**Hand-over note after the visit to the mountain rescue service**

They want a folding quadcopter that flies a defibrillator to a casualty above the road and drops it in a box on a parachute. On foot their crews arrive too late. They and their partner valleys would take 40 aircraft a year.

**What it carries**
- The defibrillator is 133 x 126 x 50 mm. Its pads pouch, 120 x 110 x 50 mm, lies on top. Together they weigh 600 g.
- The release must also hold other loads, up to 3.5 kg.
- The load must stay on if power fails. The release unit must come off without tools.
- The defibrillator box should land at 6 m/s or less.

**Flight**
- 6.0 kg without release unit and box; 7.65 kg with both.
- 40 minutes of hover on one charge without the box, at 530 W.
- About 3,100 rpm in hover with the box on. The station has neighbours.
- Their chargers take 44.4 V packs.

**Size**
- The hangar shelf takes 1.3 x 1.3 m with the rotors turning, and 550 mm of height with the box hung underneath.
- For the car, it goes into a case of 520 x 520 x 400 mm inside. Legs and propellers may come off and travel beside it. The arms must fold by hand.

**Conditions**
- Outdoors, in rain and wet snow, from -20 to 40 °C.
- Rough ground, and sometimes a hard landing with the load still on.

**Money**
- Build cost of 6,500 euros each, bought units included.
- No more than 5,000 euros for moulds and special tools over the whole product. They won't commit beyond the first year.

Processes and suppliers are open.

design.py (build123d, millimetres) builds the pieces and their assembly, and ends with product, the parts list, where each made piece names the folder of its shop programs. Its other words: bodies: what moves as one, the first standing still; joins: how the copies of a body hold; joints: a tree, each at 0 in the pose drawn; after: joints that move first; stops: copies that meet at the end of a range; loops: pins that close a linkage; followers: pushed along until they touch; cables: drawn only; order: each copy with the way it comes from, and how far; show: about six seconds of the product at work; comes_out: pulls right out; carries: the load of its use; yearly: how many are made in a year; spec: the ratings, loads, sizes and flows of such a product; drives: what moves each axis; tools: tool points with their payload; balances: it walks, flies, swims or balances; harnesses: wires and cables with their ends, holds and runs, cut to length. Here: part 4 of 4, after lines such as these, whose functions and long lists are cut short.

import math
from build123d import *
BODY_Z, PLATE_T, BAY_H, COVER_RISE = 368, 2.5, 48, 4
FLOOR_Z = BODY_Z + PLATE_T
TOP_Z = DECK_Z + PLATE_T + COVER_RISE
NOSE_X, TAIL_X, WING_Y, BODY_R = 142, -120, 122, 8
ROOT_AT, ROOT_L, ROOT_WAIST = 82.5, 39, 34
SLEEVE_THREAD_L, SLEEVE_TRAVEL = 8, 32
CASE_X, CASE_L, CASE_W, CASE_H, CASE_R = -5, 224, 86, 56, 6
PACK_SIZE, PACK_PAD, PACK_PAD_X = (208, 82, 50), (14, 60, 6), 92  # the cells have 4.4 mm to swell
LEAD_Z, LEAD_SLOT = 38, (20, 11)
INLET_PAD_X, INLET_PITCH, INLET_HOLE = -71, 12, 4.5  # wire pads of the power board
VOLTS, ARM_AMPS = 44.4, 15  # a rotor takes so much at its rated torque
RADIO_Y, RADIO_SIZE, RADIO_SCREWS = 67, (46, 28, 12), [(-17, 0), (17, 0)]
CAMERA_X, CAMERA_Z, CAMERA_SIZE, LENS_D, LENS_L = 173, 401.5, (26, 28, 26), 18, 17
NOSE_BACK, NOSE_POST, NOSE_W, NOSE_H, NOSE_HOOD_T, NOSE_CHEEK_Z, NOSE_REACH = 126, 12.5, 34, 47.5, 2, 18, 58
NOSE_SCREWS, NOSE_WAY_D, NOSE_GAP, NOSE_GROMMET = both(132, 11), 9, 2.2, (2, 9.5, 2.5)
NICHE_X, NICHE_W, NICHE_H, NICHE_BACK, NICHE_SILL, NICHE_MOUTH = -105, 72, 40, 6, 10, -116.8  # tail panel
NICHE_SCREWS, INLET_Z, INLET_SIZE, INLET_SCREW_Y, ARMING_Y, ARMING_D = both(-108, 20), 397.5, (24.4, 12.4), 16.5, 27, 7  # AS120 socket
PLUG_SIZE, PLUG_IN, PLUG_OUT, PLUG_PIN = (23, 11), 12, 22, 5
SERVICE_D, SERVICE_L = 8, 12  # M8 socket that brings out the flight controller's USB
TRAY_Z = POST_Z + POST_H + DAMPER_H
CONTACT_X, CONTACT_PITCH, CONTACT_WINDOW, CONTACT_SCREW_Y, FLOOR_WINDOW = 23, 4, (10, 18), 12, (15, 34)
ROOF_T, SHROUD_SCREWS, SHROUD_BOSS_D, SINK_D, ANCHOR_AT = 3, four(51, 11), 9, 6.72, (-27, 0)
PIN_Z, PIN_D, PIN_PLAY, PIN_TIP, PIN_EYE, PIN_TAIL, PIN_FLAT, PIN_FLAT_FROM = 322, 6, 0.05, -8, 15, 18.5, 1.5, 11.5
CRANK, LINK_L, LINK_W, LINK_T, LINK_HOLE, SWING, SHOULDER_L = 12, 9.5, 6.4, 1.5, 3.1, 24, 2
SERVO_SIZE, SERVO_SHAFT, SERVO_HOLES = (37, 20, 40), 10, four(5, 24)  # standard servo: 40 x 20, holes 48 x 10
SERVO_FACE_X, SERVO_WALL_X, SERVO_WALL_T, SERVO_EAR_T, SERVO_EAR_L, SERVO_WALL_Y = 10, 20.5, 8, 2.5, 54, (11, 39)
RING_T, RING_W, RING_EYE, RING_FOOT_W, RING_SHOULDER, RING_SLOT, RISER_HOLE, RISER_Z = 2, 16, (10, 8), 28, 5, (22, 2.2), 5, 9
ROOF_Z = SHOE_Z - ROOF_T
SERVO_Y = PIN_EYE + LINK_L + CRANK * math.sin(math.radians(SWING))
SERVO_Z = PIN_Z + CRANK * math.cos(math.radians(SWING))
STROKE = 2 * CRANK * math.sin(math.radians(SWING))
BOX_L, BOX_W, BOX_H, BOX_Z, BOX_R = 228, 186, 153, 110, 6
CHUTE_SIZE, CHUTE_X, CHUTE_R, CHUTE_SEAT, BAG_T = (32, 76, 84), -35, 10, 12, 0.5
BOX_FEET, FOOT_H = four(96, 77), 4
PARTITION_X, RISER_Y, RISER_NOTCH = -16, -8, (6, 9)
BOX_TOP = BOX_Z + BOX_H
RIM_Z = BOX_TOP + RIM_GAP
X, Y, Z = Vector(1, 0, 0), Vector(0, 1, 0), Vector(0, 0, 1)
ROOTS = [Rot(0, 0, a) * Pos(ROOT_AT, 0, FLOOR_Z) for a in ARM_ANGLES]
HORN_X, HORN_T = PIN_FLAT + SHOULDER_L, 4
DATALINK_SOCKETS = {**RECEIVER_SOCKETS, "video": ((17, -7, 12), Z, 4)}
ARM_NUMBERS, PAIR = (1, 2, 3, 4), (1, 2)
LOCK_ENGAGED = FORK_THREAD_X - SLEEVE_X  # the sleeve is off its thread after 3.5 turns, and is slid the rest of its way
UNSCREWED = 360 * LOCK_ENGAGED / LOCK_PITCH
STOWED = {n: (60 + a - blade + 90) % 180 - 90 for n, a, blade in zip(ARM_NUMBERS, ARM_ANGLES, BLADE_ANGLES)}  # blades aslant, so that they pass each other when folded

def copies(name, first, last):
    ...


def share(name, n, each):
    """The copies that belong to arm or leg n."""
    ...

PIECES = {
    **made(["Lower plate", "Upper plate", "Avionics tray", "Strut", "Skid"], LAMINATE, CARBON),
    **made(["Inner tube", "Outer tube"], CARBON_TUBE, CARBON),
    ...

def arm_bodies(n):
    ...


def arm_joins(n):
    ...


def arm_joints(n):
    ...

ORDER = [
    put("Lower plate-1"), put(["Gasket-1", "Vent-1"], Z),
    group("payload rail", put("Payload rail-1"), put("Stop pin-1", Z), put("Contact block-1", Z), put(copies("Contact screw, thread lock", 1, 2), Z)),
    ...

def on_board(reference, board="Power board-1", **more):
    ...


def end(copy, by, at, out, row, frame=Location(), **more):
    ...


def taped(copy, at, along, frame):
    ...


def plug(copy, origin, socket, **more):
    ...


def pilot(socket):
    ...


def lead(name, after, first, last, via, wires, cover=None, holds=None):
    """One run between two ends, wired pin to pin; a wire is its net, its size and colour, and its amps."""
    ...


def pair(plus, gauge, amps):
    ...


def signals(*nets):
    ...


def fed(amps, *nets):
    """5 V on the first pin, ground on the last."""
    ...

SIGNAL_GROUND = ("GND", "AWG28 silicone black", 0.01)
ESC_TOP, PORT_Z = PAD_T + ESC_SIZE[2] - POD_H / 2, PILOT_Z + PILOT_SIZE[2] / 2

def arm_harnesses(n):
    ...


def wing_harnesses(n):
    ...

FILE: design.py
HARNESSES = [
    lead("Battery", "Power plug-1", end("Battery pack-1", "lead", (CASE_X - PACK_SIZE[0] / 2, 0, TOP_Z + LEAD_Z), -X, -Y),
         end("Power socket-1", "XT90", (NICHE_X - 2 - PLUG_OUT, 0, INLET_Z), -X, -Y, drawn="Power plug-1", fitted_in_place=True, amps=60),
         [108, (-146, 0, TOP_Z + 8)], [(net, "AWG8 silicone black", 4 * ARM_AMPS) for net in ("PACK", "GND")], "braid"),
    lead("Inlet", "Power board-1", end("Power socket-1", "solder", (NICHE_X + 14, 0, INLET_Z), X, -Y, pitch=INLET_PITCH, after="@power board"), on_board("J1"), [30], pair("PACK", 8, 4 * ARM_AMPS)),
    *(harness for n in ARM_NUMBERS for harness in arm_harnesses(n)),
    *(harness for n in PAIR for harness in wing_harnesses(n)),
    lead("Outputs", "@tray", on_board("J8"), pilot("outputs"), [70, (70, 0, PORT_Z)], [*signals("M1", "M2", "M3", "M4", "DROP"), SIGNAL_GROUND, SIGNAL_GROUND]),
    lead("Arming", "@tray", end("Arming button-1", "solder", (NICHE_X + 14, ARMING_Y, INLET_Z), X, Y), pilot("arming"), [65], [*signals("ARM"), SIGNAL_GROUND], "twisted"),
    lead("Service", "@tray", end("Service socket-1", "lead", (NICHE_X + SERVICE_L, -ARMING_Y, INLET_Z), X, Y), pilot("usb"), [68], fed(0.5, "USB_DM", "USB_DP"), "twisted"),
    lead("Video", "@tray", plug("Camera-1", (CAMERA_X, 0, CAMERA_Z), ((-CAMERA_SIZE[0] / 2, 0, 0), -X, 4), fitted_in_place=True),
         plug("Data radio-1", (0, RADIO_Y, FLOOR_Z), DATALINK_SOCKETS["video"]),
         [17, "nose", 115, (NOSE_BACK, 0, CAMERA_Z), (84, 8, 412), "root", 52], fed(0.2, "VIDEO_P", "VIDEO_N"), "twisted",
         {"nose": {"by": "Nose grommet-1", "at": [NOSE_X - NOSE_GROMMET[2] / 2, 0, CAMERA_Z], "along": [1, 0, 0]},
          "root": taped("Arm root-4", (-ROOT_L / 2 - 1.2, 0, BAY_H - 5), Y, ROOTS[3])}),
    lead("Payload", "Contact block-1", end("Contact block-1", "solder", (CONTACT_X, 0, BODY_Z + 4), Z, -Y, pitch=CONTACT_PITCH), on_board("J9", after="@power board"),
         [33, (CONTACT_X + 5, 0, TRAY_Z - 4)], [*signals("DROP"), *reversed(pair("+6V_OUT", 24, 2))]),
    lead("Servo", "Servo-1", end("Servo-1", "lead", (43, SERVO_Y, SERVO_Z + SERVO_SHAFT), Z, Y), on_board("J2", "Release board-1"),
         [75, (50, 14, 346), (36, 5, 334), "wall", 70, (19, 8, 300), (14, 0, 322)], [*signals("PULSE"), *pair("+6V_OUT", 24, 2)],
         holds={"wall": {"tie": "Release bracket-1", "at": [SERVO_WALL_X + SERVO_WALL_T / 2, SERVO_WALL_Y[0] - 1.6, SERVO_Z - 2 * SERVO_SHAFT], "along": [0, 0, 1]}}),
]

product = {
    "name": "Folding quadcopter delivery drone with payload box",
    "yearly": 40,
    "pieces": PIECES,
    "bodies": {"frame": ["Lower plate-1"], **{name: members for n in ARM_NUMBERS for name, members in arm_bodies(n).items()},
               "horn": ["Servo horn-1", "Link screw, thread lock-2"], "link": ["Release link-1"], "pin": ["Release pin-1", "Link screw, thread lock-1"],
               "box": ["Box-1", "Box lid-1", *copies("Box pad", 1, 4), *copies("Corner block", 1, 4), "Spreader bar-1", "Defibrillator-1", "Strap-1", "Strap ring-1", "Buckle-1",
                       "Parachute-1", "Deployment bag-1"]},
    "joins": [*(join for n in ARM_NUMBERS for join in arm_joins(n)),
              *(join for n in PAIR for join in ([f"Leg socket-{n}", f"Strut-{n}", "clamp"], [f"Snap button-{n}", f"Strut-{n}", "snap"], [f"Skid-{n}", f"Tee-{n}", "glue"],
                                                *([cap, f"Skid-{n}", "press"] for cap in share("Skid cap", n, 2)))),
              *([nut, "Upper plate-1", "press"] for nut in [*copies("Press nut", 1, 8), "Battery nut-1"]),
              *([f"Insert-{k + 1}", host, "press"] for k, host in enumerate(2 * ["Camera bracket-1"] + 4 * ["Tail panel-1"] + 4 * ["Release shroud-1"])),  # melted in
              *([foot, "Box-1", "glue"] for foot in copies("Box pad", 1, 4)),
              ["Power plug-1", "Power socket-1", "press"],  # held by its sprung contacts
              *([bush, "Clevis-1", "press"] for bush in copies("Clevis bush", 1, 2)),
              ["Stop pin-1", "Payload rail-1", "press"], ["Gasket-1", "Lower plate-1", "glue"], ["Tail seal-1", "Tail panel-1", "glue"],
              ["Nose seal-1", "Camera bracket-1", "glue"], ["Nose grommet-1", "Camera bracket-1", "press"], ["Vent-1", "Lower plate-1", "glue"],
              ["Rail seal-1", "Release bracket-1", "glue"], ["Rail seal-2", "Rail cap-1", "glue"], *([cushion, "Release shroud-1", "glue"] for cushion in copies("Rim pad", 1, 2)),
              *([cushion, "Battery lid-1", "glue"] for cushion in copies("Battery pad", 1, 2)), ["Lead grommet-1", "Battery case-1", "glue"],
              ["Strap-1", "Buckle-1", "sew"],  # one end is sewn on, the buckle grips the other
              ["Strap-1", "Box-1", "tie"], ["Strap-1", "Box lid-1", "tie"],  # buckled tight round both
              *([f"Corner block-{k + 1}", host, "glue"] for k, host in enumerate(2 * ["Box lid-1"] + 2 * ["Box-1"])),
              ["Spreader bar-1", "Box lid-1", "glue"], ["Strap ring-1", "Spreader bar-1", "glue"],
              ["Parachute-1", "Box lid-1", "rests"]],
    "joints": [*(joint for n in ARM_NUMBERS for joint in arm_joints(n)),
               {"name": "release", "type": "hinge", "on": "frame", "moves": "horn", "at": [HORN_X, SERVO_Y, SERVO_Z], "axis": [1, 0, 0], "range": [0, 2 * SWING]},
               {"name": "link", "type": "hinge", "on": "horn", "moves": "link", "at": [PIN_FLAT + 1, PIN_EYE + LINK_L, PIN_Z], "axis": [1, 0, 0]},
               {"name": "pin", "type": "slide", "on": "frame", "moves": "pin", "at": [0, 0, PIN_Z], "axis": [0, 1, 0], "range": [0, STROKE]},
               {"name": "drop", "type": "slide", "on": "frame", "moves": "box", "at": [0, 0, PIN_Z], "axis": [0, 0, -1], "range": [0, BOX_Z - FOOT_H],
                "after": {"release": 2 * SWING}, "comes_out": True}],
    "followers": [{"joint": "drop", "between": ["Strap ring-1", "Release pin-1"], "toward": 1},
                  *({"joint": f"click {n}", "between": [f"Detent ball-{n}", f"Lock sleeve-{n}"], "toward": 1} for n in ARM_NUMBERS)],
    "stops": [*({"joint": f"fold {n}", "at": angle, "between": [f"Hinge tongue-{n}", f"Hinge fork-{n}"]} for n in ARM_NUMBERS for angle in (0, 90)),
              *({"joint": f"lock {n}.slide", "at": travel, "between": [f"Lock sleeve-{n}", f"{stop}-{n}"]}
                for n in ARM_NUMBERS for travel, stop in ((0, "Hinge tongue"), (SLEEVE_TRAVEL, "Sleeve stop ring")))],
    "loops": [{"between": ["link", "pin"], "at": [PIN_FLAT + 1, PIN_EYE, PIN_Z], "axis": [1, 0, 0]}],
    "drives": [*({"joint": f"rotor {n}", "by": [f"Motor stator-{n}", f"Motor bell-{n}"], "rated": 1.3, "peak": 2.9, "speed": 6292 * 6} for n in ARM_NUMBERS),
               {"joint": "release", "by": ["Servo-1", "Servo horn-1"], "rated": 0.6, "peak": 2, "speed": 350}],
    "tools": [{"on": "Clevis-1", "at": [0, 0, PIN_Z], "payload_kg": 3.5}],
    "balances": True,
    "harnesses": HARNESSES,
    # The static line is clipped to its anchor before the box goes up. When the box falls it holds the bag back, and the riser draws lines and canopy out of it.
    "cables": [{"d": 2, "finish": "yellow fabric", "through": [["frame", [*ANCHOR_AT, ROOF_Z - 8.5], [-1, 0, 0]],
                                                               ["box", [CHUTE_X, 0, BOX_TOP - CHUTE_SEAT + CHUTE_SIZE[2] + 3], [0, 0, -1]]]},  # static line
               {"d": 2, "finish": "white fabric", "through": [["box", [CHUTE_X + CHUTE_SIZE[0] / 2 - 1, RISER_Y, RIM_Z + 2], [1, 0, 0]],
                                                              ["box", [0, 0, BOX_TOP + RISER_Z + 1.5], [0, 1, 0]]]}],  # riser
    "order": ORDER,
    "show": [{"move": {f"rotor {n}": 1080 * (-1) ** (n + 1) for n in ARM_NUMBERS}, "seconds": 1.6, "steady": True},
             {"move": {"release": 2 * SWING, **{f"rotor {n}": 1440 * (-1) ** (n + 1) for n in ARM_NUMBERS}}, "seconds": 0.5, "steady": True},
             {"move": {"drop": BOX_Z - FOOT_H, **{f"rotor {n}": 2160 * (-1) ** (n + 1) for n in ARM_NUMBERS}}, "seconds": 1, "steady": True},
             {"move": {f"rotor {n}": 2520 * (-1) ** (n + 1) + STOWED[n] for n in ARM_NUMBERS}, "seconds": 0.8},
             {"move": {f"lock {n}.{motion}": value for n in ARM_NUMBERS for motion, value in (("turn", UNSCREWED), ("slide", LOCK_ENGAGED))}, "seconds": 1.5},
             {"move": {f"lock {n}.slide": SLEEVE_TRAVEL for n in ARM_NUMBERS}, "seconds": 0.5},
             {"move": {f"fold {n}": 90 for n in ARM_NUMBERS}, "seconds": 1.5}],
    "carries": [{"on": ["Clevis-1"], "newtons": 35}],
    "spec": {"grams": 6000 + 1650, "size": [None, None, 500], "volts": VOLTS, "watts": 530, "run_hours": 0.67, "celsius": [-20, 40], "use": "outdoor", "rpm": 3100,
             "work": [{"drive": "release", "by": "motor", "out": "pin", "travel": STROKE, "newtons": 27, "rated": 600}]},
}
